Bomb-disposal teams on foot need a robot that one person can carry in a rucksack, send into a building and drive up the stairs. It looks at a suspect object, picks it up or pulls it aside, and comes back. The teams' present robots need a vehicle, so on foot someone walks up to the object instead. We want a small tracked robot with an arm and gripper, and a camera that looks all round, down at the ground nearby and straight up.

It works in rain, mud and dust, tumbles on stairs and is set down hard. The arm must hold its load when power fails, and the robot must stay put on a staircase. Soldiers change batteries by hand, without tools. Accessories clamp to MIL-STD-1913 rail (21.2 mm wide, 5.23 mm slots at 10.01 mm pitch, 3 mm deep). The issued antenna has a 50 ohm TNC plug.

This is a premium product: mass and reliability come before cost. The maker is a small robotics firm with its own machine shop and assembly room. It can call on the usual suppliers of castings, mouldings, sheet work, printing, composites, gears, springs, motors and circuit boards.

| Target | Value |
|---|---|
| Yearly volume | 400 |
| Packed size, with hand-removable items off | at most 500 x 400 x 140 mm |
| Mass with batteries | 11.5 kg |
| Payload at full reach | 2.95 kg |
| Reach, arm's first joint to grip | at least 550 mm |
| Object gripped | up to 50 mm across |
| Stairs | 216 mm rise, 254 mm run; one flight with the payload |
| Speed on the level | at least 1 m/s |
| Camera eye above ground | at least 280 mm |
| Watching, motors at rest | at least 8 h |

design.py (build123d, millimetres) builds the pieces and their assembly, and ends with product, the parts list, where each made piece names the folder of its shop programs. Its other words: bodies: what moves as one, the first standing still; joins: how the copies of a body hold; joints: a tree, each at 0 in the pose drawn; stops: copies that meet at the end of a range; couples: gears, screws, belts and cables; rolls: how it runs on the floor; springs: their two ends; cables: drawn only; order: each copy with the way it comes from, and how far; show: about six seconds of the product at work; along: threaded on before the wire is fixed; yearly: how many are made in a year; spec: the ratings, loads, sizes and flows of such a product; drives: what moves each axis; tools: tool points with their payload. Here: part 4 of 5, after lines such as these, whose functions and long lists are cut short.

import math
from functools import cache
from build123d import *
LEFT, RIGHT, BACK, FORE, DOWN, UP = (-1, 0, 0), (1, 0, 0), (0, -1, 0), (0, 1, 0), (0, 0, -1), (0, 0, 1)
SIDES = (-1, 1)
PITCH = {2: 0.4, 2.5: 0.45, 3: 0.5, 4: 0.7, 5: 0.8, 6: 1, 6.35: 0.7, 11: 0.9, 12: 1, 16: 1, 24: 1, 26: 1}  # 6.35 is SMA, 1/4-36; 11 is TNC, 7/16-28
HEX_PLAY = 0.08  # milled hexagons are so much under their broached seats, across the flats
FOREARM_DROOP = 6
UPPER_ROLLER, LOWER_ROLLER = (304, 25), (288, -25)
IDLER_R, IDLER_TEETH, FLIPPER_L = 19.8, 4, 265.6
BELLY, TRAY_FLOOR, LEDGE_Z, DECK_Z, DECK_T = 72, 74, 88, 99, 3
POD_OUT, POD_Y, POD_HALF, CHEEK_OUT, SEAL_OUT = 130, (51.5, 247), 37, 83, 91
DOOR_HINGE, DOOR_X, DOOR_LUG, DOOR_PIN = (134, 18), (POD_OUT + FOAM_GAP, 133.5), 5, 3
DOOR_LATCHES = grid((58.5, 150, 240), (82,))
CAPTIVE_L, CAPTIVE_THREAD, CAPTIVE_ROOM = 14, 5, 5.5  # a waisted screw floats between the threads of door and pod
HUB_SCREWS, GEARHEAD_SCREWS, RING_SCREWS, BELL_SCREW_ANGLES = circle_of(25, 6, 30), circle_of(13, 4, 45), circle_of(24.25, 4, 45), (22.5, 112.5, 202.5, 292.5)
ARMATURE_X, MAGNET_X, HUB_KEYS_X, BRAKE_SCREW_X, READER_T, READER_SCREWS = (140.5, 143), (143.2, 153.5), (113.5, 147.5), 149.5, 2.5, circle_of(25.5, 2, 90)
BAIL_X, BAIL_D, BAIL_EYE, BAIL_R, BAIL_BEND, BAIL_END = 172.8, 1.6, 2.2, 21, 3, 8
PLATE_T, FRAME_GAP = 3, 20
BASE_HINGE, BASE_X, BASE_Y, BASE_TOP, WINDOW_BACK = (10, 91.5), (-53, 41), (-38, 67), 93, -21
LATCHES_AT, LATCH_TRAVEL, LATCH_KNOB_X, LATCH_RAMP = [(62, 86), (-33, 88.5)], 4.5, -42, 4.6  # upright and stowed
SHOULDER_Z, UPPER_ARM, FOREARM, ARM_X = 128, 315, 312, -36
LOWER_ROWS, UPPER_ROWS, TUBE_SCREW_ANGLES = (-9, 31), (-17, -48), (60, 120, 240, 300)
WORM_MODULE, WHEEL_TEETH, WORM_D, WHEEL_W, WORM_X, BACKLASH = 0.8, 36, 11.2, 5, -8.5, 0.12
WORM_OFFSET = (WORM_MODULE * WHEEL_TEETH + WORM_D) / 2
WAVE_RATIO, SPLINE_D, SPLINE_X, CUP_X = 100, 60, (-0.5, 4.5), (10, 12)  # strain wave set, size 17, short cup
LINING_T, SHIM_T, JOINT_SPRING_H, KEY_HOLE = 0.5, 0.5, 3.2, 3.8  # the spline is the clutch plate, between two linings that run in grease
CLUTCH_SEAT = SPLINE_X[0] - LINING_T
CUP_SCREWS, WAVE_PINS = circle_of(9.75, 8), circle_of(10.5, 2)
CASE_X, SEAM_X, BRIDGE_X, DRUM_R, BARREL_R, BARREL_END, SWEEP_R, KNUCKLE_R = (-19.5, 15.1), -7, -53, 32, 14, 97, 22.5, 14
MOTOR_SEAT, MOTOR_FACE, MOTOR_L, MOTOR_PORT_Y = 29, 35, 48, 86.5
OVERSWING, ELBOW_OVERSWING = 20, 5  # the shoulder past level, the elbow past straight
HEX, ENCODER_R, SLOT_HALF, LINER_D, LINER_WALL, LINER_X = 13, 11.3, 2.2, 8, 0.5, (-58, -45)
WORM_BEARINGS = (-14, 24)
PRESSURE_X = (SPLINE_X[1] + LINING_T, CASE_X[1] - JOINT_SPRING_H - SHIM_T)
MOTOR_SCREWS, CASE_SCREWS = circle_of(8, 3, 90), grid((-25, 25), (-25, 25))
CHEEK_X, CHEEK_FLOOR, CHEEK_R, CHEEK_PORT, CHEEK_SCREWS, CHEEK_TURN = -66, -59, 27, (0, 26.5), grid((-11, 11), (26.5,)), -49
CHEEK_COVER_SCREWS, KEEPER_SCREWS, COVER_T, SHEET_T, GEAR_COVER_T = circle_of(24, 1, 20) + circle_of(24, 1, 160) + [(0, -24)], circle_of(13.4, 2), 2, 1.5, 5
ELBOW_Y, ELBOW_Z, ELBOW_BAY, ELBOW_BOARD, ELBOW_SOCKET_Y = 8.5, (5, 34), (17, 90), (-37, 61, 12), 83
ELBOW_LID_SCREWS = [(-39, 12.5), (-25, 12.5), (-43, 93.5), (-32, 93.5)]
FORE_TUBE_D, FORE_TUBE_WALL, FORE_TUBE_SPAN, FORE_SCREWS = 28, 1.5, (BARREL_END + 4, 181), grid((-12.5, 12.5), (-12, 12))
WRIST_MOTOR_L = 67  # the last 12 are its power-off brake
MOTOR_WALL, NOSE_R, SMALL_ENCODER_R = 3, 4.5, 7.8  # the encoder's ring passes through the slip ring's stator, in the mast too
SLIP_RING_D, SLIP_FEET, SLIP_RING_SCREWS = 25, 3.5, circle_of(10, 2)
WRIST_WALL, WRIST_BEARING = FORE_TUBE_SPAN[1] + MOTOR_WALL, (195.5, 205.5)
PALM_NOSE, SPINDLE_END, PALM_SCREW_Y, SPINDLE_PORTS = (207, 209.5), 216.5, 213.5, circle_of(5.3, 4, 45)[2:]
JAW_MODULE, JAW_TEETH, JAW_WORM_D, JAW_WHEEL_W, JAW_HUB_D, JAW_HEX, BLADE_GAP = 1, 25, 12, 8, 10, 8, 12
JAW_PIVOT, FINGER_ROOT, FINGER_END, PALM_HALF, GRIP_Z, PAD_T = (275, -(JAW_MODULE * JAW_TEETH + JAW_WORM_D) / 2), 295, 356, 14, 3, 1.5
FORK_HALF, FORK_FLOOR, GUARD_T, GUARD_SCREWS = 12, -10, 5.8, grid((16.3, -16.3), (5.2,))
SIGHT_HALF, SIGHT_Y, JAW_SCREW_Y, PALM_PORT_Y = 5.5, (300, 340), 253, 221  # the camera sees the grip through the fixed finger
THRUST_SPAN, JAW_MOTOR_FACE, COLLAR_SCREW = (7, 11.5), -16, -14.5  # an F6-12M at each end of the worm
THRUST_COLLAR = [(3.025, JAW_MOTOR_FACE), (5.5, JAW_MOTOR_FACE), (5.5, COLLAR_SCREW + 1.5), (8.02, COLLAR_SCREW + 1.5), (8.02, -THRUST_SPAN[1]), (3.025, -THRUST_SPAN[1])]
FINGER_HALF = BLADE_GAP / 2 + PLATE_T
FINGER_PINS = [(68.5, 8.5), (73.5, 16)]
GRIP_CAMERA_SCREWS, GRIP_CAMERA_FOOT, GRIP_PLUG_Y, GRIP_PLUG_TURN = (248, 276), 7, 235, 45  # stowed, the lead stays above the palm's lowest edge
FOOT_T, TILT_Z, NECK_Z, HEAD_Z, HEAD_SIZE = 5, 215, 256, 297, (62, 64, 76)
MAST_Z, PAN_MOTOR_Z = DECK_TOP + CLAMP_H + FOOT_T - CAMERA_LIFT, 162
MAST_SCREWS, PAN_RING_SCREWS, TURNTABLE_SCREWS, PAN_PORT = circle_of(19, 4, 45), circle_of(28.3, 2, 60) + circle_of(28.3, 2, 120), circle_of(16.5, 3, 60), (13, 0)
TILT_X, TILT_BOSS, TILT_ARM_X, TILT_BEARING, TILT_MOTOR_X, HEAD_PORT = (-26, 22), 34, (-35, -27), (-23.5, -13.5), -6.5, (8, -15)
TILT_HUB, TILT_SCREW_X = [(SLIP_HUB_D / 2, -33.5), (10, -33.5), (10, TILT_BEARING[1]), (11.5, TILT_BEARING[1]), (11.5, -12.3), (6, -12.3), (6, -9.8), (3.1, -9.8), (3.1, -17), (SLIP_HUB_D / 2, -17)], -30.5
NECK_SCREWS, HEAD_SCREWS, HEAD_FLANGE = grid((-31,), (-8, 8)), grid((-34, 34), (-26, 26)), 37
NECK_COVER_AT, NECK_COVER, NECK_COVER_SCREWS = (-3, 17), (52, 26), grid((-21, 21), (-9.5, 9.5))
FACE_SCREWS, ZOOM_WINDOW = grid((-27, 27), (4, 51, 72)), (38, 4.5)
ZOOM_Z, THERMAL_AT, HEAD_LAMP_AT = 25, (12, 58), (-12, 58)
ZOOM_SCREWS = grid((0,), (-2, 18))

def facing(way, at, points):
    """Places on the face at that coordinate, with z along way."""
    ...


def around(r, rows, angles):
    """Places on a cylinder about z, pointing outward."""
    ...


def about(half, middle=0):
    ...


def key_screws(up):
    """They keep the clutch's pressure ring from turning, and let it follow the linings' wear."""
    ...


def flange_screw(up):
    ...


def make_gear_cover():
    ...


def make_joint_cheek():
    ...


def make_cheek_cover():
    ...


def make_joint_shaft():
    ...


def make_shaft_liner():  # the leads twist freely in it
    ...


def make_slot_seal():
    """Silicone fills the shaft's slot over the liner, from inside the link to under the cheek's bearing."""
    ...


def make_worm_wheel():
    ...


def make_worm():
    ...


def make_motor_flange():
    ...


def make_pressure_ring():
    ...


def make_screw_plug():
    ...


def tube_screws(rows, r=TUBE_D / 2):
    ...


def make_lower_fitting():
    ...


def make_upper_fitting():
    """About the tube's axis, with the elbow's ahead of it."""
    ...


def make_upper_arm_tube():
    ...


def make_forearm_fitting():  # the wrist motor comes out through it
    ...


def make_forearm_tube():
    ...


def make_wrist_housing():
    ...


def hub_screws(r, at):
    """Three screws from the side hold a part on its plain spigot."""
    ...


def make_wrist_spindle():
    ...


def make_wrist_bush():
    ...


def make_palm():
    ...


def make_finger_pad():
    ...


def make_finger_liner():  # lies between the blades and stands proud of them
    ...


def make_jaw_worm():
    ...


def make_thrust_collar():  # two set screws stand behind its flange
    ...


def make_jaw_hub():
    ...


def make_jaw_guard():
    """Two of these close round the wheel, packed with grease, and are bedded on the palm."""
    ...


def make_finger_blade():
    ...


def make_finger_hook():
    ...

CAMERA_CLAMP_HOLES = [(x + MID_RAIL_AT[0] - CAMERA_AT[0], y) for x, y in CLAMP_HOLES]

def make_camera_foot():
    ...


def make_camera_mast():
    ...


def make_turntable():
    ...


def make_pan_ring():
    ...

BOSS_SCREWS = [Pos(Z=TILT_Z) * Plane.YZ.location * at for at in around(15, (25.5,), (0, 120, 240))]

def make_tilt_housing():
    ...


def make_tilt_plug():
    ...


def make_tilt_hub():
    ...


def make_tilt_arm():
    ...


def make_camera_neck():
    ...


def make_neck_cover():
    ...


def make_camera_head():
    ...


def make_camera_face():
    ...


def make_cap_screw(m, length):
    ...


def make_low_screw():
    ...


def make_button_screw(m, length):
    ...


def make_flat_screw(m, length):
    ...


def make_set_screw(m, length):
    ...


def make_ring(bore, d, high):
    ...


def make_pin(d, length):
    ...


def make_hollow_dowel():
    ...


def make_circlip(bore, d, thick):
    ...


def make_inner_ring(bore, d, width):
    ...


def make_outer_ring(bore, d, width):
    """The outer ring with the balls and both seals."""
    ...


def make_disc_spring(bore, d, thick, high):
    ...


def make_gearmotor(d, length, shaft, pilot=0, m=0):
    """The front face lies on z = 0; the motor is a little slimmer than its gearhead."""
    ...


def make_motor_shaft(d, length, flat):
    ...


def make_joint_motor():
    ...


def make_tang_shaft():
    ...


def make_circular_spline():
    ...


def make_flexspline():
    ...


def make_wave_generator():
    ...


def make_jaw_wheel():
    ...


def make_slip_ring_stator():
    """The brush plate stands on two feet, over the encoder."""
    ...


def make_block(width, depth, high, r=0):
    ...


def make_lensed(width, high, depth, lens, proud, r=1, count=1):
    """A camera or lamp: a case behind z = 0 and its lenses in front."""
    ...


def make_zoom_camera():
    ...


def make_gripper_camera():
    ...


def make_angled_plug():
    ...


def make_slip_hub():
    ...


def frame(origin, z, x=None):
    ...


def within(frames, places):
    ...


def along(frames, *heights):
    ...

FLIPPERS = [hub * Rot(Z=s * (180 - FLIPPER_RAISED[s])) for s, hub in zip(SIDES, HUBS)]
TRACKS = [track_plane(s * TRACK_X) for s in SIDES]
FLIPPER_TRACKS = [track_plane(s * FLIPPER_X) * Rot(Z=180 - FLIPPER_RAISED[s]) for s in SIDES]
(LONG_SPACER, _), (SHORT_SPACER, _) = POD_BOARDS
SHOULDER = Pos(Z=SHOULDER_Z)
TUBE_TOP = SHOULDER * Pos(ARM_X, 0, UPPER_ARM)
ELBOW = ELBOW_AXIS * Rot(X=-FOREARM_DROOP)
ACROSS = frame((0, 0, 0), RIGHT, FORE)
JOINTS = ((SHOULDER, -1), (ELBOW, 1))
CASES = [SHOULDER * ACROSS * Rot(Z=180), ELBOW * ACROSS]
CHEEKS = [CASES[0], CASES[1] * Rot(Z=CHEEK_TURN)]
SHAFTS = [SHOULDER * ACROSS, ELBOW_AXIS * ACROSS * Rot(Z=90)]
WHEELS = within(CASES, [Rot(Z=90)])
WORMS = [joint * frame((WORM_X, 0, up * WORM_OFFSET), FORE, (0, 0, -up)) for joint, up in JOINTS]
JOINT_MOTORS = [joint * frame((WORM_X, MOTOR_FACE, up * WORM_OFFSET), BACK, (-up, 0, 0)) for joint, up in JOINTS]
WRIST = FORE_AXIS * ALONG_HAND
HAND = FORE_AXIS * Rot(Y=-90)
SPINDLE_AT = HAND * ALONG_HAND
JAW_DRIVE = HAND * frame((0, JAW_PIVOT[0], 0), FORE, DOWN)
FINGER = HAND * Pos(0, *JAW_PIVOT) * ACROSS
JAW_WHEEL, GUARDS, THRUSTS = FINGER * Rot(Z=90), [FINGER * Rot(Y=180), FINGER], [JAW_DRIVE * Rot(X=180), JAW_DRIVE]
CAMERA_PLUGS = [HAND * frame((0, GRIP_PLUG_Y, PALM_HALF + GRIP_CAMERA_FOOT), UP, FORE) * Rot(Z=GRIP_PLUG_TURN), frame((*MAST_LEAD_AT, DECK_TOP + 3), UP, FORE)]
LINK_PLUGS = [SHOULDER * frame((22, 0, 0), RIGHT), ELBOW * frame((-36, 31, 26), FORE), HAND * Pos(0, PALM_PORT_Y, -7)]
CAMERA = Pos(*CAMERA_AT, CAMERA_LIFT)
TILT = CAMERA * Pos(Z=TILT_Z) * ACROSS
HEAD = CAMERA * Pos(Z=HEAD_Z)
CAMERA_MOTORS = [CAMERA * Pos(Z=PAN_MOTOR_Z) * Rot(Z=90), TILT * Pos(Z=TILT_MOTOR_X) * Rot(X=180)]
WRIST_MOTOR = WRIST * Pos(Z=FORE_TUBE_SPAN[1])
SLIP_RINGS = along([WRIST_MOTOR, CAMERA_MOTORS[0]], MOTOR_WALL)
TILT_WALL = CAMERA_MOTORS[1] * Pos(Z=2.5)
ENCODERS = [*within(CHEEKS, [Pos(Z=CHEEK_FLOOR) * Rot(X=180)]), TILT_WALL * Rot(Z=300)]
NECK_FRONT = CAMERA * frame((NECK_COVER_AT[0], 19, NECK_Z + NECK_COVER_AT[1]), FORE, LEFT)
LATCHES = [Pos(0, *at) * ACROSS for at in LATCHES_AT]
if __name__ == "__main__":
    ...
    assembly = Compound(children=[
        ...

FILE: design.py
        *[ELBOW * at * make_flat_screw(2, 5) for at in facing(UP, ELBOW_Z[1] + SHEET_T, ELBOW_LID_SCREWS)],  # Elbow lid screw
        CASES[1] * Pos(Z=CASE_X[1]) * make_gear_cover(),  # Gear cover-1
        *[CASES[1] * at * make_flat_screw(3, 12) for at in facing(UP, CASE_X[1] + GEAR_COVER_T, CASE_SCREWS)],  # Gear cover screw
        *[at * make_joint_motor() for at in JOINT_MOTORS],  # Joint motor
        *[at * frame((0, 0, MOTOR_FACE), DOWN, RIGHT) * make_tang_shaft() for at in WORMS],  # Joint motor shaft
        *[at * make_motor_flange() for at in JOINT_MOTORS],  # Motor flange
        *[at * make_flat_screw(2, 10) for at in within(JOINT_MOTORS, facing(UP, MOTOR_FACE - MOTOR_SEAT, MOTOR_SCREWS))],  # Joint motor screw
        *[joint * at * make_button_screw(3, 8) for joint, up in JOINTS for at in flange_screw(up) + key_screws(up)],  # Case screw
        *[at * make_worm() for at in WORMS],  # Worm
        *[at * make_inner_ring(6, 13, 5) for at in along(WORMS, *WORM_BEARINGS)],  # Worm bearing inner ring
        *[at * make_outer_ring(6, 13, 5) for at in along(WORMS, *WORM_BEARINGS)],  # Worm bearing outer ring
        *[at * frame((0, 0, BARREL_END), DOWN) * make_screw_plug() for at in WORMS],  # Screw plug
        *[at * make_worm_wheel() for at in along(WHEELS, WORM_X)],  # Worm wheel
        *[at * make_pin(3, 10) for at in within(WHEELS, facing(UP, SPLINE_X[0] - 6, WAVE_PINS))],  # Wave pin
        *[at * make_ring(15.1, 17.8, 0.45) for at in along(SHAFTS, -11.5, SPLINE_X[1] + 0.05)],  # Thrust washer
        *[at * make_wave_generator() for at in WHEELS],  # Wave generator
        *[at * make_flexspline() for at in SHAFTS],  # Flexspline
        *[at * make_circular_spline() for at in CASES],  # Circular spline
        *[at * make_low_screw() for at in within(SHAFTS, facing(UP, CUP_X[1], CUP_SCREWS))],  # Cup screw
        *[at * make_joint_shaft() for at in SHAFTS],  # Joint shaft
        *[at * make_shaft_liner() for at in SHAFTS],  # Shaft liner
        *[at * make_slot_seal() for at in SHAFTS],  # Slot seal
        *[at * make_pressure_ring() for at in (CASES[0], WHEELS[1])],  # Pressure ring
        *[at * make_ring(48.8, 59, LINING_T) for at in along(CASES, CLUTCH_SEAT, SPLINE_X[1])],  # Joint lining
        *[at * make_ring(45, 56, SHIM_T) for at in along(CASES, PRESSURE_X[1])],  # Joint shim
        *[at * make_disc_spring(28.5, 56, 2.5, JOINT_SPRING_H) for at in along(CASES, CASE_X[1] - JOINT_SPRING_H)],  # Joint disc spring
        *[at * make_ring(12.06, 19, 2) for at in along(ENCODERS, 1.1)],  # Joint encoder ring
        *[at * Pos(Y=ENCODER_R) * make_block(6, 3, 3) for at in ENCODERS],  # Joint encoder
        *[at * make_ring(14.9, 21.1, 3) for at in along(CASES, CASE_X[0])],  # Shaft seal
        *[at * make_inner_ring(15, 24, 5) for at in along(CASES, -16.5)],  # Case bearing inner ring
        *[at * make_outer_ring(15, 24, 5) for at in along(CASES, -16.5)],  # Case bearing outer ring
        *[at * make_inner_ring(12, 21, 5) for at in along(CASES, CHEEK_FLOOR)],  # Cheek bearing inner ring
        *[at * make_outer_ring(12, 21, 5) for at in along(CASES, CHEEK_FLOOR)],  # Cheek bearing outer ring
        *[at * make_button_screw(4, 6) for at in within(CHEEKS, facing(DOWN, CHEEK_FLOOR, KEEPER_SCREWS))],  # Keeper screw
        *[at * make_circlip(11.5, 15.5, 1) for at in along(SHAFTS, CHEEK_FLOOR - 1)],  # Shaft circlip
        *[at * make_joint_cheek() for at in CHEEKS],  # Joint cheek
        *[at * make_hollow_dowel() for at in within(CHEEKS, facing(UP, BRIDGE_X, CHEEK_SCREWS))],  # Cheek dowel
        *[at * make_cap_screw(4, 14) for at in within(CHEEKS, facing(DOWN, CHEEK_FLOOR, CHEEK_SCREWS))],  # Cheek screw
        *[at * make_cheek_cover() for at in along(CHEEKS, CHEEK_X - SHEET_T)],  # Cheek cover
        *[at * make_flat_screw(2, 6) for at in within(CHEEKS, facing(DOWN, CHEEK_X - SHEET_T, CHEEK_COVER_SCREWS))],  # Cheek cover screw
        *[at * make_pin(6.5, 14) for at in LINK_PLUGS],  # Link plug
        SHOULDER * Pos(ARM_X) * make_lower_fitting(),  # Lower fitting-1
        SHOULDER * Pos(ARM_X) * make_upper_arm_tube(),  # Upper arm tube-1
        TUBE_TOP * make_upper_fitting(),  # Upper fitting-1
        *[end * at * make_button_screw(3, 6) for end, rows in ((SHOULDER * Pos(ARM_X), LOWER_ROWS), (TUBE_TOP, UPPER_ROWS)) for at in tube_screws(rows)],  # Tube screw
        *[at * frame((0, -(HEX - HEX_PLAY) / 2 - 6, ARM_X), BACK) * make_set_screw(6, 6) for at in SHAFTS],  # Fitting set screw
        WRIST * make_forearm_fitting(),  # Forearm fitting-1
        *[WRIST * at * make_cap_screw(3, 8) for at in facing(UP, FORE_TUBE_SPAN[0], FORE_SCREWS)],  # Forearm screw
        WRIST * make_forearm_tube(),  # Forearm tube-1
        WRIST * make_wrist_housing(),  # Wrist housing-1
        WRIST_MOTOR * make_gearmotor(22, WRIST_MOTOR_L, 6, 10, 2),  # Wrist motor-1
        SPINDLE_AT * Pos(Z=FORE_TUBE_SPAN[1]) * make_motor_shaft(6, 20, 2.5),  # Wrist motor shaft-1
        *[at * make_flat_screw(2, 6) for at in within([*SLIP_RINGS, TILT_WALL], facing(UP, 0, MOTOR_SCREWS))],  # Small motor screw
        *[at * Pos(Y=-SMALL_ENCODER_R) * make_block(6, 3, 3) for at in SLIP_RINGS],  # Small encoder
        *[at * make_ring(2 * NOSE_R + 0.06, 12, 2) for at in along(SLIP_RINGS, 0.9)],  # Small encoder ring
        *[at * make_slip_ring_stator() for at in SLIP_RINGS],  # Slip ring stator
        *[at * make_cap_screw(2, 6) for at in within(SLIP_RINGS, facing(UP, SLIP_FEET, SLIP_RING_SCREWS))],  # Slip ring screw
        *[at * make_ring(2 * NOSE_R + 0.06, SLIP_RING_D, 2.9) for at in along(SLIP_RINGS, SLIP_FEET + 3.1)],  # Slip ring rotor
        SPINDLE_AT * make_wrist_spindle(),  # Wrist spindle-1
        WRIST * Pos(Z=WRIST_BEARING[0]) * make_inner_ring(15, 28, 10),  # Wrist bearing inner ring-1
        WRIST * Pos(Z=WRIST_BEARING[0]) * make_outer_ring(15, 28, 10),  # Wrist bearing outer ring-1
        WRIST * Pos(Z=WRIST_BEARING[1]) * make_circlip(24.4, 29.4, 1.2),  # Wrist circlip-1
        SPINDLE_AT * make_wrist_bush(),  # Wrist bush-1
        HAND * make_palm(),  # Palm-1
        *[SPINDLE_AT * at * make_flat_screw(3, 12) for at in hub_screws(PALM_HALF, PALM_SCREW_Y)],  # Palm screw
        HAND * frame((PALM_HALF, JAW_SCREW_Y, 0), RIGHT) * make_set_screw(4, 6),  # Jaw motor set screw-1
        JAW_DRIVE * Pos(Z=JAW_MOTOR_FACE) * make_gearmotor(16, 34, 3),  # Jaw motor-1
        JAW_DRIVE * Pos(Z=JAW_MOTOR_FACE) * make_motor_shaft(3, 9, 1),  # Jaw motor shaft-1
        JAW_DRIVE * make_jaw_worm(),  # Jaw worm-1
        *[at * make_ring(6, 11.8, 1.3) for at in along(THRUSTS, THRUST_SPAN[0])],  # Thrust bearing shaft ring
        *[at * make_ring(6.2, 12, 3.2) for at in along(THRUSTS, THRUST_SPAN[1] - 3.2)],  # Thrust bearing housing ring
        JAW_DRIVE * make_thrust_collar(),  # Thrust collar-1
        *[JAW_DRIVE * at * make_set_screw(3, 8) for at in around(THRUST_COLLAR[1][0] + 8, (COLLAR_SCREW,), (90, 270))],  # Collar set screw
        HAND * Pos(Z=GRIP_Z) * make_finger_pad(),  # Finger pad-1
        JAW_WHEEL * make_jaw_hub(),  # Jaw hub-1
        JAW_WHEEL * make_jaw_wheel(),  # Jaw wheel-1
        *[at * make_jaw_guard() for at in GUARDS],  # Jaw guard
        *[at * make_flat_screw(2, 10) for at in within(GUARDS, facing(UP, GUARD_T, GUARD_SCREWS[:1]))],  # Guard screw
        *[at * make_finger_blade() for at in along([FINGER], *about((BLADE_GAP + PLATE_T) / 2))],  # Finger blade
        FINGER * make_finger_hook(),  # Finger hook-1
        FINGER * make_finger_liner(),  # Finger liner-1
        *[FINGER * Pos(*at, -FINGER_HALF) * make_pin(2, 2 * FINGER_HALF) for at in FINGER_PINS],  # Finger pin
        FINGER * Pos(Z=-FORK_HALF) * make_pin(4, 2 * FORK_HALF),  # Jaw pin-1
        HAND * Pos(Z=PALM_HALF) * make_gripper_camera(),  # Gripper camera-1
        *[HAND * Pos(0, y, PALM_HALF + GRIP_CAMERA_FOOT) * make_cap_screw(3, 12) for y in GRIP_CAMERA_SCREWS],  # Gripper camera screw
        *[at * make_angled_plug() for at in CAMERA_PLUGS],  # Camera plug

        CAMERA * Pos(Z=MAST_Z - FOOT_T) * make_camera_foot(),  # Camera foot-1
        *[CAMERA * at * make_button_screw(3, 10) for at in facing(UP, MAST_Z, CAMERA_CLAMP_HOLES)],  # Camera foot screw
        CAMERA * make_camera_mast(),  # Camera mast-1
        *[CAMERA * at * make_flat_screw(3, 10) for at in facing(DOWN, MAST_Z - FOOT_T, MAST_SCREWS)],  # Mast screw
        *[at * make_gearmotor(22, 36, 6, 10, 2) for at in CAMERA_MOTORS],  # Camera motor
        *[at * make_motor_shaft(6, 20, 2.5) for at in CAMERA_MOTORS],  # Camera motor shaft
        *[at * Pos(Z=seat) * make_slip_hub() for at, seat in zip(CAMERA_MOTORS, (13.5, 10.5))],  # Slip hub
        CAMERA * make_turntable(),  # Turntable-1
        *[CAMERA * at * make_flat_screw(3, 16) for at in facing(DOWN, 174.5, TURNTABLE_SCREWS)],  # Turntable screw
        CAMERA * Pos(Z=184) * make_pan_ring(),  # Pan ring-1
        *[CAMERA * at * make_flat_screw(2, 6) for at in facing(UP, 184 + COVER_T, PAN_RING_SCREWS)],  # Pan ring screw
        CAMERA * make_tilt_housing(),  # Tilt housing-1
        TILT * Pos(Z=TILT_BOSS) * Rot(X=180) * make_tilt_plug(),  # Tilt plug-1
        *[CAMERA * at * make_button_screw(2.5, 4) for at in BOSS_SCREWS],  # Tilt boss screw
        TILT * make_tilt_hub(),  # Tilt hub-1
        *[TILT * at * make_button_screw(3, 10) for at in hub_screws(17, TILT_SCREW_X)],  # Tilt screw
        CAMERA * Pos(Z=TILT_Z) * make_tilt_arm(),  # Tilt arm-1
        CAMERA * Pos(Z=NECK_Z) * make_camera_neck(),  # Camera neck-1
        *[CAMERA * at * make_cap_screw(3, 10) for at in facing(UP, NECK_Z + 3, NECK_SCREWS)],  # Neck screw
        NECK_FRONT * make_neck_cover(),  # Neck cover-1
        *[NECK_FRONT * at * make_button_screw(2.5, 4) for at in facing(UP, SHEET_T, NECK_COVER_SCREWS)],  # Neck cover screw
        HEAD * make_camera_head(),  # Camera head-1
        *[HEAD * at * make_cap_screw(3, 10) for at in facing(UP, 4, HEAD_SCREWS)],  # Head screw
        HEAD * Pos(Y=HEAD_SIZE[1] / 2) * make_camera_face(),  # Camera face-1
        *[HEAD * at * make_button_screw(2.5, 8) for at in facing(FORE, HEAD_SIZE[1] / 2 + 3, FACE_SCREWS)],  # Face screw
        HEAD * make_zoom_camera(),  # Zoom camera-1
        HEAD * frame((0, HEAD_SIZE[1] / 2 + ZOOM_WINDOW[1], ZOOM_Z), FORE) * make_ring(0, ZOOM_WINDOW[0], 2),  # Zoom window-1
        *[HEAD * at * make_flat_screw(3, 8) for at in facing(DOWN, 0, ZOOM_SCREWS)],  # Zoom screw
        HEAD * facing(FORE, HEAD_SIZE[1] / 2, [THERMAL_AT])[0] * make_lensed(21, 21, 24, 16.8, 2.5),  # Thermal camera-1
        HEAD * facing(FORE, HEAD_SIZE[1] / 2, [HEAD_LAMP_AT])[0] * make_lensed(21, 21, 10, 7, 2, 1, 2),  # Head lamp-1
    ])


# ---------------------------------------------------------------- product

AL, STRONG_AL, STAINLESS, ACETAL = "aluminium 6061-T6", "aluminium 7075-T6", "stainless steel 303", "acetal (POM)"
TOUGH_STEEL = "alloy steel 42CrMo4"  # bar that comes quenched and tempered
CARBON = "phenolic laminate"
BLACK, OLIVE, PLASTIC, WEAVE, RUBBER = "#262624 anodised", "#5d5c4b paint", "#1c1c1b plastic", "#1d1c19 plastic", "#191917 rubber"


def made(material, finish, *names):
    return {name: {"folder": name.lower().replace(" ", "_"), "material": material, "finish": finish} for name in names}


def standard(size, *names, finish="stainless steel"):
    return {name: {"bought": size, "finish": finish} for name in names}


def unit(title, material, finish, grams, **more):
    return {name: {"bought": title, "material": material, "finish": finish, "grams": mass, **(more if k == 0 else {})} for k, (name, mass) in enumerate(grams.items())}


def bearing(title, name, grams):
    return unit(title, "bearing steel", "ground steel", {f"{name} inner ring": 0.35 * grams, f"{name} outer ring": 0.65 * grams})


def thread(male, d, start, end):
    return {"male": male, "d": d, "pitch": PITCH[d], "from": list(start), "to": list(end)}


def face_threads(points, d):
    return [thread(False, d, (x, y, 0), (x, y, -5)) for x, y in points]


pieces = {
    **made(AL, BLACK, "Chassis tray", "Deck", "Side rail", "Middle rail", "Shoulder rail", "Rail clamp", "Antenna foot", "Left pod", "Right pod", "Left door", "Right door", "Nose plate", "Hub cap", "Rotor bell",
           "Flipper cap", "Arm base", "Shoulder housing", "Shoulder box", "Shoulder lid", "Elbow housing", "Elbow lid", "Motor flange", "Joint cheek", "Cheek cover", "Screw plug", "Wrist housing", "Palm",
           "Camera foot", "Camera mast", "Turntable", "Pan ring", "Tilt housing", "Tilt plug", "Tilt arm", "Camera bezel", "Jaw guard", "Wrist bush"),
    **made(AL, OLIVE, "Camera neck", "Neck cover", "Camera head", "Camera face"),
    **made(STRONG_AL, BLACK, "Hub tube", "Clutch ring", "Lower fitting", "Upper fitting", "Finger blade", "Finger hook", "Wrist spindle", "Forearm fitting", "Gear cover", "Pressure ring", "Tilt hub", "Jack bar"),
    **made(STRONG_AL, "#9a978c anodised", "Rotor can"),
    **made(STAINLESS, "stainless steel", "Nose axle", "Tip axle", "Clutch spacer"),
    **made("stainless steel 420", "stainless steel", "Clutch disc"),
    **made(TOUGH_STEEL, "blackened steel", "Joint shaft", "Flipper shaft"), **made(TOUGH_STEEL, "ground steel", "Worm"), **made(TOUGH_STEEL, "nickel", "Latch bolt", "Jaw worm"),
    **made("phosphor bronze", "bronze", "Worm wheel", "Jaw hub", "Thrust collar"), **made(AL, "aluminium", "Heat block"),
    **made(ACETAL, PLASTIC, "Hood", "Nose roller", "Flipper sprocket", "Flipper guide", "Tip idler"),
    **made("HDPE", PLASTIC, "Skid"), **made("PA6", PLASTIC, "Shaft liner"),
    **made(CARBON, WEAVE, "Outer flipper plate", "Inner flipper plate", "Upper arm tube", "Forearm tube"),
    **made("rubber", RUBBER, "Main track", "Flipper track", "Finger pad", "Finger liner"),  # millable polyurethane
    **made("foam", RUBBER, "Deck gasket", "Door gasket"),  # closed-cell silicone sponge
    **made("FR4", "green", "Main board", "Driver board", "Track driver board"),
    **standard("ISO10642 M2x5", "Elbow lid screw"), **standard("ISO10642 M2x6", "Cheek cover screw", "Small motor screw", "Pan ring screw", "Encoder screw"),
    **standard("ISO10642 M2.5x6", "Bell screw"), **standard("ISO10642 M2.5x8", "Spacer screw"), **standard("ISO4762 M2x6", "Slip ring screw"), **standard("ISO4762 M2.5x20", "Sprocket screw"),
    **standard("ISO10642 M2x10", "Joint motor screw", "Guard screw"), **standard("ISO10642 M3x8", "Skid screw", "Box lid screw", "Zoom screw"), **standard("ISO10642 M3x10", "Deck screw", "Mast screw"),
    **standard("ISO10642 M3x12", "Gear cover screw", finish="zinc steel"), **standard("ISO4762 M3x12", "Box screw", finish="zinc steel"),  # class 10.9: each bears 1860 N of a clutch's spring
    **standard("ISO10642 M3x12", "Palm screw"), **standard("ISO10642 M3x14", "Hub cap screw"), **standard("ISO10642 M3x16", "Turntable screw"), **standard("ISO10642 M3x20", "Hood screw"),
    **standard("ISO10642 M4x10", "Hub screw"), **standard("ISO10642 M4x12", "Antenna screw"), **standard("ISO10642 M6x16", "Clutch screw"),
    **standard("ISO7380 M2.5x4", "Neck cover screw", "Tilt boss screw"), **standard("ISO7380 M2.5x6", "Board screw", "Bezel screw"), **standard("ISO7380 M2.5x8", "Face screw"),
    **standard("ISO7380 M3x6", "Tray screw", "Gearhead screw", "Ring screw", "Tube screw"), **standard("ISO7380 M3x8", "Case screw"),
    **standard("ISO7380 M3x10", "Frame screw", "Camera foot screw", "Tilt screw"), **standard("ISO7380 M4x6", "Keeper screw"), **standard("ISO7380 M4x10", "Pod screw", "Axle screw", "Tip screw"),
    **standard("ISO4762 M3x6", "Shoulder rail screw"), **standard("ISO4762 M3x8", "Forearm screw"), **standard("ISO4762 M3x10", "Neck screw", "Head screw"),
    **standard("ISO4762 M3x12", "Rail screw", "Gripper camera screw"), **standard("ISO4762 M4x14", "Cheek screw"), **standard("ISO4762 M4x16", "Foot screw"), **standard("ISO4762 M4x20", "Jack screw"),
    **standard("ISO4017 M4x10", "Tip bolt"), **standard("ISO4017 M5x10", "Nose bolt"), **standard("ISO10511 M3", "Deck nut"),
    **standard("ISO4026 M3x8", "Collar set screw", "Brake set screw"), **standard("ISO4026 M4x6", "Jaw motor set screw"), **standard("ISO4026 M6x6", "Fitting set screw"),
    **standard("ISO2338 3x12", "Door pin"), **standard("ISO2338 3x10", "Wave pin"), **standard("ISO2338 2x18", "Finger pin"), **standard("ISO2338 4x24", "Jaw pin"), **standard("ISO2338 6x16", "Base pin"),
    **unit("low head socket screw DIN 7984 M4 x 6, class 010.9", "steel", "blackened steel", {"Cup screw": 1.2}, threads=[thread(True, 4, (0, 0, 0), (0, 0, -6))]),  # tightened to 3.6 N m
    **bearing("sealed thin section ball bearing 6808-2RS 40 x 52 x 7", "Large bearing", 33),
    **bearing("sealed double row ball bearing 3804-2RS 20 x 32 x 10", "Double bearing", 22),
    **bearing("sealed double row ball bearing 3902-2RS 15 x 28 x 10", "Wrist bearing", 22),
    **bearing("shielded ball bearing 686-2Z 6 x 13 x 5", "Worm bearing", 2.7),
    **bearing("sealed ball bearing 6802-2RS 15 x 24 x 5", "Case bearing", 7),
    **bearing("sealed ball bearing 6801-2RS 12 x 21 x 5", "Cheek bearing", 6),
    **unit("thrust ball bearing F6-12M 6 x 12 x 4.5", "bearing steel", "ground steel", {"Thrust bearing shaft ring": 0.8, "Thrust bearing housing ring": 1.4}),
    **unit("throated worm wheel, module 1, 25 teeth, one start right hand, 8 wide, bore 10 with keyway", "phosphor bronze", "bronze", {"Jaw wheel": 30}),
    **unit("parallel key DIN 6885 A 3 x 3 x 8", "steel", "steel", {"Parallel key": 0.5}),
    **unit("hollow dowel 6 m6 x 4.2 x 6", "stainless steel", "stainless steel", {"Cheek dowel": 0.65}),
    **standard("ORING 10x1.5", "Port seal", finish=RUBBER), **standard("ORING 58x1.5", "Cap seal", finish=RUBBER), **standard("ORING 75x1.5", "Sprocket seal", finish=RUBBER),
    **unit("silicone sealant, neutral cure", "silicone", RUBBER, {"Slot seal": 0.2}),
    **unit("strain wave reducer, short cup component set 17 with undrilled spline, 100 to 1, 27 N m mean and 37 N m peak", "steel", "ground steel", {"Circular spline": 51, "Flexspline": 16, "Wave generator": 38}),
    **unit("shim washer 15 x 18 x 0.45", "phosphor bronze", "bronze", {"Thrust washer": 0.3}),
    **unit("shim rings DIN 988 45 x 56, a pack of 0.5", "steel", "steel", {"Joint shim": 3.4}), **unit("laminated peel-off shim 40 x 45 x 1.45", "stainless steel", "stainless steel", {"Brake shim": 3.8}),
    **unit("woven carbon wet friction lining 59 x 48.8 x 0.5", "bakelite", PLASTIC, {"Joint lining": 0.6}),
    **unit("friction slip hub 12 x 8, for a 6 mm flatted shaft, set to 1 N m", "steel", "steel", {"Slip hub": 5}),
    **unit("frameless outrunner torque motor 78 x 30 on a keyed sleeve, bore 40, 42 poles, 24 V, 2.4 N m at 4 A, Hall sensors and thermistor", "steel", "copper", {"Track stator": 540, "Track magnets": 128}),
    **unit("permanent-magnet power-off brake 62 x 13, bore 40 with keyway, 12 V 6 W, 3 N m", "steel", "blackened steel", {"Brake magnet": 127, "Brake armature": 44},
           threads=[*(thread(False, 2, (*at, MAGNET_X[1]), (*at, MAGNET_X[1] - 4.5)) for at in READER_SCREWS), thread(False, 3, (-31, 0, BRAKE_SCREW_X), (-21.4, 0, BRAKE_SCREW_X))]),
    **unit("endless woven aramid band 6 x 0.6 x 832", "webbing", "yellow plastic", {"Main cord": 3.6}), **unit("endless woven aramid band 5 x 0.6 x 733", "webbing", "yellow plastic", {"Flipper cord": 2.7}),
    **unit("friction lining 42 x 34 x 1", "bakelite", "brown plastic", {"Clutch lining": 0.9}), **unit("thermal gap pad 12 x 12 x 1", "silicone", "grey plastic", {"Heat pad": 0.4}),
    **unit("thermal gap pad 12 x 12 x 5", "silicone", "grey plastic", {"Arm heat pad": 2}),
    **unit("nylon pull ribbon 20 x 0.5", "webbing", PLASTIC, {"Battery ribbon": 0.7}),
    **unit("flat brushless motor 32 mm 24 V 15 W with reinforced planetary gearbox 531:1, 8 N m and 12 N m peak, Hall sensors", "steel", "steel", {"Flipper motor": 280, "Flipper motor shaft": 10}, threads=face_threads(GEARHEAD_SCREWS, 3)),
    **unit("brushless motor 22 x 48, 24 V 45 W, 0.04 N m at 10500 rpm, Hall sensors", "steel", "steel", {"Joint motor": 103, "Joint motor shaft": 2}, threads=face_threads(MOTOR_SCREWS, 2)),
    **unit("servo gear motor 22 mm 24 V 6 W, planetary 690:1, 2 N m, with encoder, CAN driver and power-off brake of 0.01 N m", "steel", "steel", {"Wrist motor": 108, "Wrist motor shaft": 5}, threads=face_threads(MOTOR_SCREWS, 2)),
    **unit("servo gear motor 22 mm 24 V 2 W, planetary 370:1, 0.8 N m, with encoder and CAN driver", "steel", "steel", {"Camera motor": 58, "Camera motor shaft": 5}, threads=face_threads(MOTOR_SCREWS, 2)),
    **unit("servo gear motor 16 mm 24 V 5 W, planetary 62:1, 0.26 N m, with encoder and CAN driver", "steel", "steel", {"Jaw motor": 34, "Jaw motor shaft": 1}),
    **unit("absolute magnetic ring encoder 52 mm, 17 bit", "steel", PLASTIC, {"Flipper encoder": 7, "Flipper encoder ring": 12}),
    **unit("absolute magnetic ring encoder 19 mm, 16 bit", "steel", PLASTIC, {"Joint encoder": 0.3, "Joint encoder ring": 2}),
    **unit("absolute magnetic ring encoder 12 mm, 14 bit", "steel", PLASTIC, {"Small encoder": 0.3, "Small encoder ring": 0.7}),

    **unit("pancake slip ring 25 mm in two parts, 8 ways, 2 A", "FR4", "gold", {"Slip ring stator": 4, "Slip ring rotor": 4}),
    **unit("lithium-ion battery 6S2P 21.6 V 7 Ah with protection circuit and thermistor, 20 A", "PC", PLASTIC, {"Battery": 680}),
    **unit("blind-mate battery plug, 2 poles, 20 A, for a 9 mm hole", "PBT-GF30", PLASTIC, {"Battery plug": 1.5}),
    **unit("mesh radio module 24 V 10 W", "aluminium", "aluminium", {"Radio": 105}),
    **unit("embedded computer with Ethernet switch and video encoder, 24 V 10 W", "aluminium", "aluminium", {"Computer": 105}),
    **unit("LED lamp module 24 V 1 W", "aluminium", "#b8935a plastic", {"Drive lamp": 10}), **unit("LED spot lamp module 24 V 1 W", "aluminium", "white plastic", {"Head lamp": 8}),
    **unit("wide-angle camera module 24 V 1 W", "PC", "#5b3f35 plastic", {"Drive camera": 8}), **unit("thermal camera core 24 V 1 W", "aluminium", PLASTIC, {"Thermal camera": 18}),
    **unit("zoom camera block 10x, 24 V 3 W", "PC", PLASTIC, {"Zoom camera": 95}, threads=[thread(False, 3, (x, y, 3), (x, y, 9)) for x, y in ZOOM_SCREWS]),
    **unit("sealed camera with M12 socket, 24 V 1 W", "aluminium", BLACK, {"Gripper camera": 32}, threads=[thread(False, 12, (0, GRIP_PLUG_Y, GRIP_CAMERA_FOOT), (0, GRIP_PLUG_Y, 0.5))]),
    **unit("circular cable plug M12, 8 pins, angled, shielded", "zinc", "nickel", {"Camera plug": 24}, threads=[thread(True, 12, (0, 0, 0), (0, 0, -6))]),
    **unit("circular accessory socket, 8 pins, M16 x 1 panel thread", "brass", "nickel", {"Accessory socket": 14}, threads=[thread(True, 16, (0, 0, 0), (0, 0, -9))]),
    **unit("circular connector M12, 8 pins, panel, M16 x 1 thread", "brass", "nickel", {"Mast socket": 12}, threads=[thread(True, 16, (0, 0, 0), (0, 0, -8)), thread(False, 12, (0, 0, 3), (0, 0, -3.5))]),
    **unit("miniature keyed in-line plug and socket, 7 poles, 3 A each", "PBT-GF30", PLASTIC, {"Link plug": 1}),
    **unit("SMA bulkhead jack 50 ohm, sealed", "brass", "nickel", {"Coax socket": 4}, threads=[thread(True, 6.35, (0, 0, -DECK_T), (0, 0, 7))]),
    **unit("SMA panel nut 1/4-36", "brass", "nickel", {"Coax nut": 0.4}, threads=[thread(False, 6.35, (0, 0, 0), (0, 0, 2))]),
    **unit("SMA cable plug 50 ohm", "brass", "nickel", {"Coax plug": 2.5}, threads=[thread(False, 6.35, (0, 0, 2.5), (0, 0, 7))]),
    **unit("TNC right-angle bulkhead jack 50 ohm, crimped on its lead", "brass", "nickel", {"Antenna jack": 17}, threads=[thread(True, 11, (0, 0, 21), (0, 0, 35))]),
    **unit("TNC panel nut 7/16-28", "brass", "nickel", {"Antenna nut": 1.2}, threads=[thread(False, 11, (0, 0, 0), (0, 0, 2))]),
    **unit("panel nut M16 x 1", "brass", "nickel", {"Socket nut": 2}, threads=[thread(False, 16, (0, 0, 0), (0, 0, 2.5))]),
    **unit("panel nut M12 x 1", "brass", "nickel", {"Switch nut": 1.2}, threads=[thread(False, 12, (0, 0, 0), (0, 0, 2.5))]),
    **unit("push-on dust cap with lanyard", "aluminium", "nickel", {"Dust cap": 4}),
    **unit("polycarbonate window 35.7 x 17.7 x 2", "PC", "clear", {"Lamp window": 1.5}), **unit("polycarbonate window 21.7 x 17.7 x 2", "PC", "clear", {"Camera window": 1}),
    **unit("coated glass window 38 x 2", "glass", "clear", {"Zoom window": 5.7}),
    **unit("sealed latching push switch M12, 36 V 2 A", "stainless steel", BLACK, {"Main switch": 7}, threads=[thread(True, 12, (0, 0, 0), (0, 0, -10))]),
    **unit("active GPS patch antenna 35 x 35", "ceramic", "grey plastic", {"GPS antenna": 22}),
    **unit("dipole antenna 50 ohm on a spring base with a TNC plug", "aluminium", "chrome", {"Antenna spring": 24, "Antenna mast": 22}, threads=[thread(False, 11, (0, 0, 0), (0, 0, 9))]),
    **unit("dipole antenna 50 ohm on a spring base with a TNC plug", "PC", PLASTIC, {"Antenna collar": 2, "Antenna whip": 14}),
    **unit("rubber grommet 4 x 8 x 3", "rubber EPDM", RUBBER, {"Grommet": 0.4}), **unit("rubber grommet 3 x 8 x 3", "rubber EPDM", RUBBER, {"Small grommet": 0.4}),
    **unit("rubber grommet 10.5 x 12.5 x 3", "rubber EPDM", RUBBER, {"Large grommet": 0.4}), **unit("rubber sleeve grommet 3 x 5.5 x 4", "rubber EPDM", RUBBER, {"Sleeve grommet": 0.2}),
    **unit("rubber sleeve grommet 4 x 7 x 4", "rubber EPDM", RUBBER, {"Large sleeve": 0.2}), **unit("rubber sleeve grommet 2 x 5.5 x 4", "rubber EPDM", RUBBER, {"Small sleeve": 0.2}),
    **unit("rubber grommet for two leads of 2, 8 x 3", "rubber EPDM", RUBBER, {"Twin grommet": 0.4}), **unit("rubber sleeve grommet for leads of 2.6 and 2, 7 x 4", "rubber EPDM", RUBBER, {"Twin sleeve": 0.2}),
    **unit("rotary shaft seal 55 x 63 x 5", "rubber NBR", RUBBER, {"Rotor seal": 7}), **unit("rotary shaft seal 15 x 21 x 3", "rubber NBR", RUBBER, {"Shaft seal": 1.3}),
    **unit("shaft circlip without lugs, for a DIN 471 groove, 40 x 1.75", "spring steel", "blackened steel", {"Rotor circlip": 6}, flexible=True),
    **unit("shaft circlip DIN 471 12 x 1", "spring steel", "blackened steel", {"Shaft circlip": 0.5}, flexible=True),
    **unit("bore circlip without lugs, for a DIN 472 groove, 32 x 1.2", "spring steel", "blackened steel", {"Bore circlip": 2.2}, flexible=True),
    **unit("bore circlip without lugs, for a DIN 472 groove, 28 x 1.2", "spring steel", "blackened steel", {"Wrist circlip": 1.8}, flexible=True),
    **unit("Belleville spring 40 x 20.4 x 1, 2.3 high when free, 1010 N as fitted", "spring steel", "blackened steel", {"Flipper disc spring": 7.3}),
    **unit("Belleville spring 56 x 28.5 x 2.5, 4.2 high when free, 7440 N as fitted", "spring steel", "blackened steel", {"Joint disc spring": 36}),
    **unit("hexagon standoff M2.5 x 11", "aluminium", "aluminium", {"Board spacer": 0.4}, threads=[thread(False, 2.5, (0, 0, 0), (0, 0, SHORT_SPACER))]),
    **unit("hexagon standoff M2.5 x 25", "aluminium", "aluminium", {"Long spacer": 0.9}, threads=[thread(False, 2.5, (0, 0, 0), (0, 0, LONG_SPACER))]),
    **unit("knurled thumb screw M5 x 20", "stainless steel", "stainless steel", {"Clamp screw": 10}, threads=[thread(True, 5, (0, 0, 0), (0, 0, -20))]),
    **unit("captive knurled thumb screw M4 x 14, waisted", "stainless steel", "stainless steel", {"Door latch": 5}, threads=[thread(True, 4, (0, 0, CAPTIVE_THREAD - CAPTIVE_L), (0, 0, -CAPTIVE_L))]),
    **unit("knurled thumb screw M3 x 10", "stainless steel", "stainless steel", {"Latch knob": 3}, threads=[thread(True, 3, (0, 0, 0), (0, 0, -10))]),
    **made("stainless steel 304", "stainless steel", "Latch spring", "Bail"),
}
PLUG_THREADS = {up: [thread(False, 24, (WORM_X, BARREL_END, up * WORM_OFFSET), (WORM_X, BARREL_END - 6.5, up * WORM_OFFSET))] for up in SIDES}
SOCKET_THREAD = thread(False, 16, (CASE_X[1] + 2, ELBOW_SOCKET_Y, WORM_OFFSET), (CASE_X[1] - 8.5, ELBOW_SOCKET_Y, WORM_OFFSET))
for piece, planned in {
    "Shoulder housing": PLUG_THREADS[-1], "Elbow housing": [*PLUG_THREADS[1], SOCKET_THREAD], "Tilt housing": [thread(False, 26, (TILT_BOSS, 0, TILT_Z), (TILT_BOSS - 5.7, 0, TILT_Z))],
    "Screw plug": [thread(True, 24, (0, 0, 0), (0, 0, 5))], "Tilt plug": [thread(True, 26, (0, 0, 0), (0, 0, 4))],
}.items():
    pieces[piece]["threads"] = planned


def nth(k, *names, each=1):
    """The k-th set (from 0) of copies of these pieces."""
    return [f"{name}-{k * each + i + 1}" for name in names for i in range(each)]


def rings(k, name):
    return nth(k, f"{name} inner ring", f"{name} outer ring")


def point(place, *at):
    return list((place * Pos(*at)).position)


def aim(place, way):
    return list((place * Pos(way)).position - place.position)


def hinge(name, on, place, span=None, **more):
    return {"name": name, "type": "hinge", "on": on, "moves": more.pop("moves", name), "at": point(place), "axis": aim(place, UP), **({"range": span} if span else {}), **more}


def put(copies, way=None, travel=60):
    return {"put": copies, **({"from": list(way), "travel": travel} if way else {})}


def group(name, steps, way, travel):
    return [{"group": name, "steps": steps}, put(["@" + name], way, travel)]


def radial(screws, places):
    return [put([screw], aim(place, UP), 10) for screw, place in zip(screws, places)]


def track_steps(k, kind):
    """An endless track is worked on from the side, over the teeth, with its tensioner slack."""
    return [{"put": copies, "in_place": "wound"} for copies in (nth(k, f"{kind} track"), nth(k, f"{kind} cord", each=2))]


def windows(k):
    return nth(k, "Drive lamp", "Drive camera"), nth(k, "Lamp window", "Camera window")


def joint_case(k):
    return [*nth(k, "Joint motor", "Motor flange", "Screw plug", "Circular spline", "Pressure ring", "Joint shim", "Joint disc spring", "Joint encoder", "Shaft seal", "Case bearing outer ring", "Cheek bearing outer ring",
                 "Joint cheek", "Cheek cover", "Accessory socket", "Dust cap", "Link plug", "Arm heat pad"), *nth(k, "Joint motor screw", "Cheek cover screw", "Case screw", each=3),
            *nth(k, "Worm bearing outer ring", "Cheek dowel", "Cheek screw", "Keeper screw", "Joint lining", each=2), *nth(2 + k, "Driver board"), *nth(4 + k, "Board screw", each=2)]


HANDS, PODS, DOORS, HOUSINGS = ("left", "right"), ("Left pod-1", "Right pod-1"), ("Left door-1", "Right door-1"), ("Shoulder housing-1", "Elbow housing-1")
bodies = {
    "chassis": ["Chassis tray-1"],
    "arm base": [*nth(0, "Arm base", "Shoulder housing", "Shoulder box", "Shoulder lid", "Shoulder rail", "Socket nut"), "Grommet-2", *windows(1)[0], *windows(1)[1], *joint_case(0),
                 *nth(0, "Foot screw", "Box screw", "Box lid screw", each=4), *nth(0, "Shoulder rail screw", "Latch spring", "Small sleeve", "Twin sleeve", each=2)],
    "base latch": nth(0, "Latch bolt", "Latch knob"), "stow latch": nth(1, "Latch bolt", "Latch knob"),
    "upper arm": [*nth(0, "Upper arm tube", "Lower fitting", "Upper fitting"), *nth(0, "Tube screw", "Cup screw", each=16), *nth(0, "Thrust washer", each=4),
                  *nth(0, "Joint shaft", "Shaft liner", "Slot seal", "Flexspline", "Joint encoder ring", "Case bearing inner ring", "Cheek bearing inner ring", "Shaft circlip", "Fitting set screw", each=2)],
    "forearm": [*nth(0, "Elbow housing", "Elbow lid", "Gear cover", "Forearm fitting", "Forearm tube", "Wrist housing", "Wrist motor", "Slip ring stator"), *joint_case(1),
                *nth(0, "Elbow lid screw", "Gear cover screw", "Forearm screw", each=4), *nth(0, "Small motor screw", each=3), *nth(0, "Slip ring screw", each=2),
                *nth(0, "Wrist bearing outer ring", "Wrist circlip", "Small encoder"), "Dust cap-3"],
    "gripper": [*nth(0, "Palm", "Wrist spindle", "Wrist bush", "Wrist motor shaft", "Slip ring rotor", "Jaw motor", "Jaw motor set screw", "Jaw pin", "Gripper camera", "Camera plug", "Finger pad", "Thrust collar"),
                *nth(0, "Gripper camera screw", "Thrust bearing housing ring", "Collar set screw", "Jaw guard", "Guard screw", each=2), *nth(0, "Palm screw", each=3),
                *nth(0, "Wrist bearing inner ring", "Small encoder ring", "Sleeve grommet"), "Link plug-3"],
    "jaw": [*nth(0, "Jaw hub", "Jaw wheel", "Finger hook", "Finger liner"), *nth(0, "Finger blade", "Finger pin", each=2), "Parallel key-5"],
    "jaw worm": [*nth(0, "Jaw worm", "Jaw motor shaft"), *nth(0, "Thrust bearing shaft ring", each=2)],
    "turret": [*nth(0, "Tilt housing", "Tilt plug", "Turntable", "Camera motor shaft", "Slip hub"), *nth(1, "Camera motor", "Slip ring rotor", "Small encoder ring", "Sleeve grommet"), "Large bearing inner ring-5",
               *nth(2, "Double bearing outer ring", "Bore circlip", "Joint encoder"), *nth(0, "Turntable screw", "Tilt boss screw", each=3), *nth(2, "Small motor screw", each=3)],
    "head": [*nth(0, "Camera head", "Camera neck", "Neck cover", "Camera face", "Tilt arm", "Tilt hub", "Zoom camera", "Zoom window", "Thermal camera", "Head lamp"), *nth(1, "Camera motor shaft", "Slip hub"),
             *nth(2, "Double bearing inner ring", "Joint encoder ring"), *nth(0, "Neck screw", "Zoom screw", "Small grommet", each=2), *nth(0, "Tilt screw", each=3),
             *nth(0, "Head screw", "Neck cover screw", each=4), *nth(0, "Face screw", each=len(FACE_SCREWS))],
}
ELBOW_FOLDED, ELBOW_STRAIGHT, WRIST_STOWED = FOREARM_DROOP - 90, FOREARM_DROOP + 90, 192
LATCH_NAMES = ("base latch", "stow latch")
joints = [
    # Folded flat, the arm swings into the tunnel between belly and floor; a sprung bolt snaps in at each end
    hinge("base flip", "chassis", Pos(0, *BASE_HINGE) * ACROSS, [0, 180], moves="arm base", lifted=True, holds_by=["Latch bolt-1", "Chassis tray-1"],
          after={"base latch": LATCH_TRAVEL, "stow latch": LATCH_TRAVEL, "wrist": WRIST_STOWED, "shoulder": 90, "elbow": ELBOW_FOLDED}),
    *[{"name": name, "type": "slide", "on": "arm base", "moves": name, "at": point(at, 0, 0, LATCH_KNOB_X), "axis": RIGHT, "range": [0, LATCH_TRAVEL]} for name, at in zip(LATCH_NAMES, LATCHES)],
    # The tube clears the camera; the controller ducks the camera only while the elbow passes over it, and the antenna yields on its spring
    hinge("shoulder", "arm base", SHAFTS[0] * Pos(Z=ARM_X), [OVERSWING - 90, OVERSWING + 90], moves="upper arm", after={"pan": 90, "tilt": 90, "elbow": 60}),
    hinge("elbow", "upper arm", SHAFTS[1] * Pos(Z=ARM_X), [ELBOW_FOLDED, ELBOW_STRAIGHT + ELBOW_OVERSWING], moves="forearm"),
    hinge("shoulder wheel", "arm base", WHEELS[0] * Pos(Z=WORM_X)), hinge("elbow wheel", "forearm", WHEELS[1] * Pos(Z=WORM_X)),
    hinge("shoulder worm", "arm base", WORMS[0]), hinge("elbow worm", "forearm", WORMS[1]),
    hinge("wrist", "forearm", WRIST * Pos(Z=200), moves="gripper"),
    hinge("jaw", "gripper", FINGER * Rot(X=180), [0, 65]), hinge("jaw worm", "gripper", JAW_DRIVE),
    hinge("pan", "chassis", CAMERA * Pos(Z=180), moves="turret"),
    hinge("tilt", "turret", TILT * Pos(Z=sum(TILT_BEARING) / 2), [-45, 90], moves="head"),
]
stops = [{"joint": "base flip", "at": end, "between": [piece, "Chassis tray-1"]} for end, piece in ((0, "Arm base-1"), (180, "Shoulder box-1"))]
stops += [{"joint": name, "at": end, "between": [f"Latch knob-{k + 1}", "Arm base-1"]} for k, name in enumerate(LATCH_NAMES) for end in (0, LATCH_TRAVEL)]
couples = [
    {"follows": "shoulder wheel", "drive": "shoulder", "ratio": -WAVE_RATIO, "between": ["Wave generator-1", "Flexspline-1"], "unit": True},
    {"follows": "elbow wheel", "drive": "elbow", "ratio": WAVE_RATIO, "between": ["Wave generator-2", "Flexspline-2"], "unit": True},
    {"follows": "shoulder worm", "drive": "shoulder wheel", "ratio": -WHEEL_TEETH, "between": ["Worm-1", "Worm wheel-1"]},
    {"follows": "elbow worm", "drive": "elbow wheel", "ratio": WHEEL_TEETH, "between": ["Worm-2", "Worm wheel-2"]},
    {"follows": "jaw worm", "drive": "jaw", "ratio": -JAW_TEETH, "between": ["Jaw worm-1", "Jaw wheel-1"]},
]
# Shoulder and elbow: 0.04 N m x 36 x 0.35 for the worm x 100 x 0.6 for the strain wave set is 30 N m; the set bears 27, and payload and arm ask 24.5.
# The worm locks itself at its lead of 4.1 degrees; its wheel carries 0.45 N m, 31 N on the teeth.
# The two joints' clutches (7440 N, two greased linings at 27 mm) are shimmed to slip at 40 N m, at a friction of 0.1; 0.08 gives 32 and 0.12 gives 48, under the set's momentary 71.
# The flippers' linings slip at 11.5 N m (1010 N, two dry faces at 19 mm, friction 0.3), under the gearbox's peak of 12.
# Propping the payload at full reach behind asks 6.9 N m of each flipper; levering the nose onto a step asks 7.3 at most, and 10.9 with the payload ahead of the upright upper arm.
# Stairs of 40 degrees are taken with the shoulder 70 degrees forward, the forearm along the deck and the flippers 7 down; with the payload, the shoulder 20 forward, the camera 45 down and the flippers
# pressed 20 down whenever the nose rears past 43. They ask 2.3 N m of each track, 2.9 with the payload, and 2.2 of each brake.
# A track motor (0.6 N m/A, 1.2 ohm, 9.8 kPa in its air gap as rated) then loses 18 W, or 28 W; its driver cuts the current back if the thermistor passes 110 C.
# Jaw: 0.26 N m x 25 x 0.44 is 2.8 N m; its 224 N lie along the wheel's throat on two teeth, at about 400 MPa, and go into the palm by a thrust bearing either way.
drives = [
    {"joint": "shoulder", "by": nth(0, "Joint motor", "Joint motor shaft"), "rated": 27, "peak": 36, "speed": 17},
    {"joint": "elbow", "by": nth(1, "Joint motor", "Joint motor shaft"), "rated": 27, "peak": 36, "speed": 17},
    {"joint": "wrist", "by": nth(0, "Wrist motor", "Wrist motor shaft"), "rated": 2, "peak": 3, "speed": 60, "brake": True},
    {"joint": "jaw", "by": nth(0, "Jaw motor", "Jaw motor shaft"), "rated": 2.8, "peak": 3.6, "speed": 29},
    {"joint": "pan", "by": nth(0, "Camera motor", "Camera motor shaft"), "rated": 0.8, "peak": 1, "speed": 60},
    {"joint": "tilt", "by": nth(1, "Camera motor", "Camera motor shaft"), "rated": 0.8, "peak": 1, "speed": 60},
]
# Glue is epoxy on tubes, magnets, linings and sensors, silicone on guards and liners, retaining compound on bearings, and thread locker on threads.
# All other fixed screws, the hexagons of joint shafts and jaw hub, and the covers and flanges that have no gasket go in with a removable locking sealant, which is not listed
joins = [
    ["GPS antenna-1", "Deck-1", "glue"], ["Forearm tube-1", "Forearm fitting-1", "glue"], ["Wrist housing-1", "Forearm tube-1", "glue"],
    ["Upper arm tube-1", "Lower fitting-1", "glue"], ["Upper arm tube-1", "Upper fitting-1", "glue"],
    *[[f"{name}-{k + 1}", host, "glue"] for k, host in enumerate(("Wrist spindle-1", "Turntable-1")) for name in ("Slip ring rotor", "Small encoder ring")],
    ["Small encoder-1", "Wrist housing-1", "glue"], ["Small encoder-2", "Camera mast-1", "glue"], ["Zoom window-1", "Camera face-1", "glue"], *[[half, "Palm-1", "glue"] for half in nth(0, "Jaw guard", each=2)],
    ["Thermal camera-1", "Camera face-1", "glue"], ["Head lamp-1", "Camera face-1", "glue"], ["Slip hub-1", "Turntable-1", "glue"], ["Slip hub-2", "Tilt hub-1", "glue"], ["Jaw pin-1", "Palm-1", "press"],
    ["Deck gasket-1", "Chassis tray-1", "glue"], ["Finger pad-1", "Palm-1", "glue"], *[["Finger liner-1", blade, "glue"] for blade in nth(0, "Finger blade", each=2)],
    *[[reader, host, "glue"] for reader, host in zip(nth(0, "Joint encoder", each=3), ("Joint cheek-1", "Joint cheek-2", "Tilt housing-1"))],
    *[[magnet, host, "glue"] for magnet, host in zip(nth(0, "Joint encoder ring", each=3), ("Joint shaft-1", "Joint shaft-2", "Tilt hub-1"))],
    *[[sleeve, host, "press"] for sleeve, host in zip(nth(0, "Sleeve grommet", each=3), ("Palm-1", "Tilt housing-1", "Antenna foot-1"))],
    *[[sleeve, host, "press"] for sleeve, host in zip(nth(0, "Small sleeve", "Twin sleeve", each=2), ("Arm base-1", "Arm base-1", "Shoulder housing-1", "Shoulder box-1"))],
    ["Large sleeve-1", "Camera mast-1", "press"], ["Twin grommet-1", "Chassis tray-1", "press"], ["Arm heat pad-1", "Shoulder lid-1", "glue"], ["Arm heat pad-2", "Elbow housing-1", "glue"],
    *[[pin, piece, "press"] for pin in nth(0, "Finger pin", each=2) for piece in ("Finger hook-1", *nth(0, "Finger blade", each=2))],
    *[[pane, host, "glue"] for k, host in enumerate(("Chassis tray-1", "Arm base-1")) for pane in windows(k)[1]],
]
for k, (s, hand) in enumerate(zip(SIDES, HANDS)):
    bodies[("shoulder worm", "elbow worm")[k]] = [*nth(k, "Worm", "Joint motor shaft"), *nth(k, "Worm bearing inner ring", each=2)]
    bodies[("shoulder wheel", "elbow wheel")[k]] = [*nth(k, "Worm wheel", "Wave generator"), *nth(k, "Wave pin", each=2)]
    joins += [[pin, f"Worm wheel-{k + 1}", "press"] for pin in nth(k, "Wave pin", each=2)]
    joins += [[dowel, f"Joint cheek-{k + 1}", "press"] for dowel in nth(k, "Cheek dowel", each=2)]
    joins += [[piece, f"Joint shaft-{k + 1}", "glue"] for piece in nth(k, "Shaft liner", "Slot seal")]
    joins += [[lining, host, "glue"] for lining, host in zip(nth(k, "Joint lining", "Clutch lining", each=2), (HOUSINGS[k], *nth(k, "Pressure ring", "Clutch ring", "Outer flipper plate")))]
    bodies[f"{hand} rotor"] = [*nth(k, "Rotor can", "Rotor bell", "Track magnets", "Flipper sprocket", "Sprocket seal", "Brake armature"), *nth(2 * k + 1, "Rotor seal"),
                               *nth(k, "Large bearing outer ring", each=2), *nth(k, "Bell screw", each=4), *nth(k, "Sprocket screw", each=6)]
    bodies[f"{hand} flipper"] = [*nth(k, "Outer flipper plate", "Inner flipper plate", "Flipper shaft", "Flipper motor shaft", "Double bearing inner ring", "Clutch spacer", "Flipper disc spring", "Clutch ring",
                                      "Flipper encoder ring", "Flipper cap", "Cap seal", "Clutch screw", "Tip axle", "Tip bolt", "Tip screw", "Flipper track"),
                                 *nth(k, "Clutch disc", "Clutch lining", "Flipper guide", "Flipper cord", each=2), *nth(k, "Ring screw", each=4), *nth(k, "Frame screw", each=16)]
    bodies[f"{hand} idler"], bodies[f"{hand} door"] = nth(k, "Tip idler"), [DOORS[k], *nth(k, "Door gasket")]
    joints += [hinge(f"{hand} track", "chassis", TRACKS[k], moves=f"{hand} rotor"), hinge(f"{hand} flipper", "chassis", FLIPPER_TRACKS[k]),
               hinge(f"{hand} idler", f"{hand} flipper", FLIPPER_TRACKS[k] * Pos(FLIPPER_L))]
    bodies[f"{hand} bail"] = nth(k, "Bail")
    joints.append(hinge(f"{hand} bail", f"{hand} flipper", FLIPPERS[k] * frame((0, 0, BAIL_X), BACK), slack=True))
    couples.append({"follows": f"{hand} idler", "drive": f"{hand} track", "between": nth(k, "Tip idler", "Flipper sprocket"), "belt": f"Flipper track-{k + 1}"})
    for level, at, roller in zip(("upper", "lower"), (UPPER_ROLLER, LOWER_ROLLER), nth(k, "Nose roller", each=2)):
        bodies[f"{hand} {level} roller"] = [roller]
        joints.append(hinge(f"{hand} {level} roller", "chassis", TRACKS[k] * Pos(at)))
        couples.append({"follows": f"{hand} {level} roller", "drive": f"{hand} track", "between": [roller, f"Rotor can-{k + 1}"], "belt": f"Main track-{k + 1}"})
    latches = {f"{hand} {end} latch": 7200 for end in ("rear", "middle", "front")}
    for (name, out), at, screw in zip(latches.items(), DOOR_LATCHES, nth(k, "Door latch", each=3)):
        bodies[name] = [screw]
        joints.append({"name": name, "type": "screw", "on": "chassis", "moves": name, "at": [s * POD_OUT, *at], "axis": [s, 0, 0], "pitch": PITCH[4], "range": [0, out], "comes_out": True})
    joints.append(hinge(f"{hand} door", "chassis", frame((s * DOOR_HINGE[0], sum(POD_Y) / 2, DOOR_HINGE[1]), (0, s, 0)), [0, 96], after=latches, holds_by=[f"Door latch-{3 * k + 2}", DOORS[k]]))
    stops.append({"joint": f"{hand} door", "at": 96, "between": [DOORS[k], PODS[k]]})
    drives += [{"joint": f"{hand} track", "by": nth(k, "Track stator", "Track magnets"), "rated": 2.4, "peak": 4.5, "speed": 1700, "brake": True},
               {"joint": f"{hand} flipper", "by": nth(k, "Flipper motor", "Flipper motor shaft"), "rated": 8, "peak": 11.5, "speed": 35}]
    joins += [[*nth(k, a, b), how] for a, b, how in (("Track magnets", "Rotor can", "glue"), ("Battery ribbon", "Battery", "glue"), ("Heat pad", "Heat block", "glue"),
                                                     ("Flipper encoder ring", "Clutch ring", "glue"), ("Latch knob", "Latch bolt", "glue"),
                                                     ("Clutch screw", "Flipper shaft", "glue"), ("Dust cap", "Accessory socket", "press"))]  # the caps click on by hand
    joins += [[race, seat, "glue"] for race, seat in zip(nth(k, "Large bearing outer ring", each=2), nth(k, "Rotor bell", "Rotor can"))] + [[f"Battery plug-{k + 1}", PODS[k], "glue"]]
    joins += [[band, f"{kind} track-{k + 1}", "overmould"] for kind in ("Main", "Flipper") for band in nth(k, f"{kind} cord", each=2)] + [[f"Heat block-{k + 1}", PODS[k], "glue"]]
    joins += [[seal, seat, "press"] for seal, seat in zip(nth(k, "Rotor seal", each=2), (PODS[k], f"Flipper sprocket-{k + 1}"))]
    joins += [[f"Door gasket-{k + 1}", DOORS[k], "glue"], [f"Base pin-{k + 1}", "Chassis tray-1", "press"], *[[pin, PODS[k], "press"] for pin in nth(k, "Door pin", each=2)]]
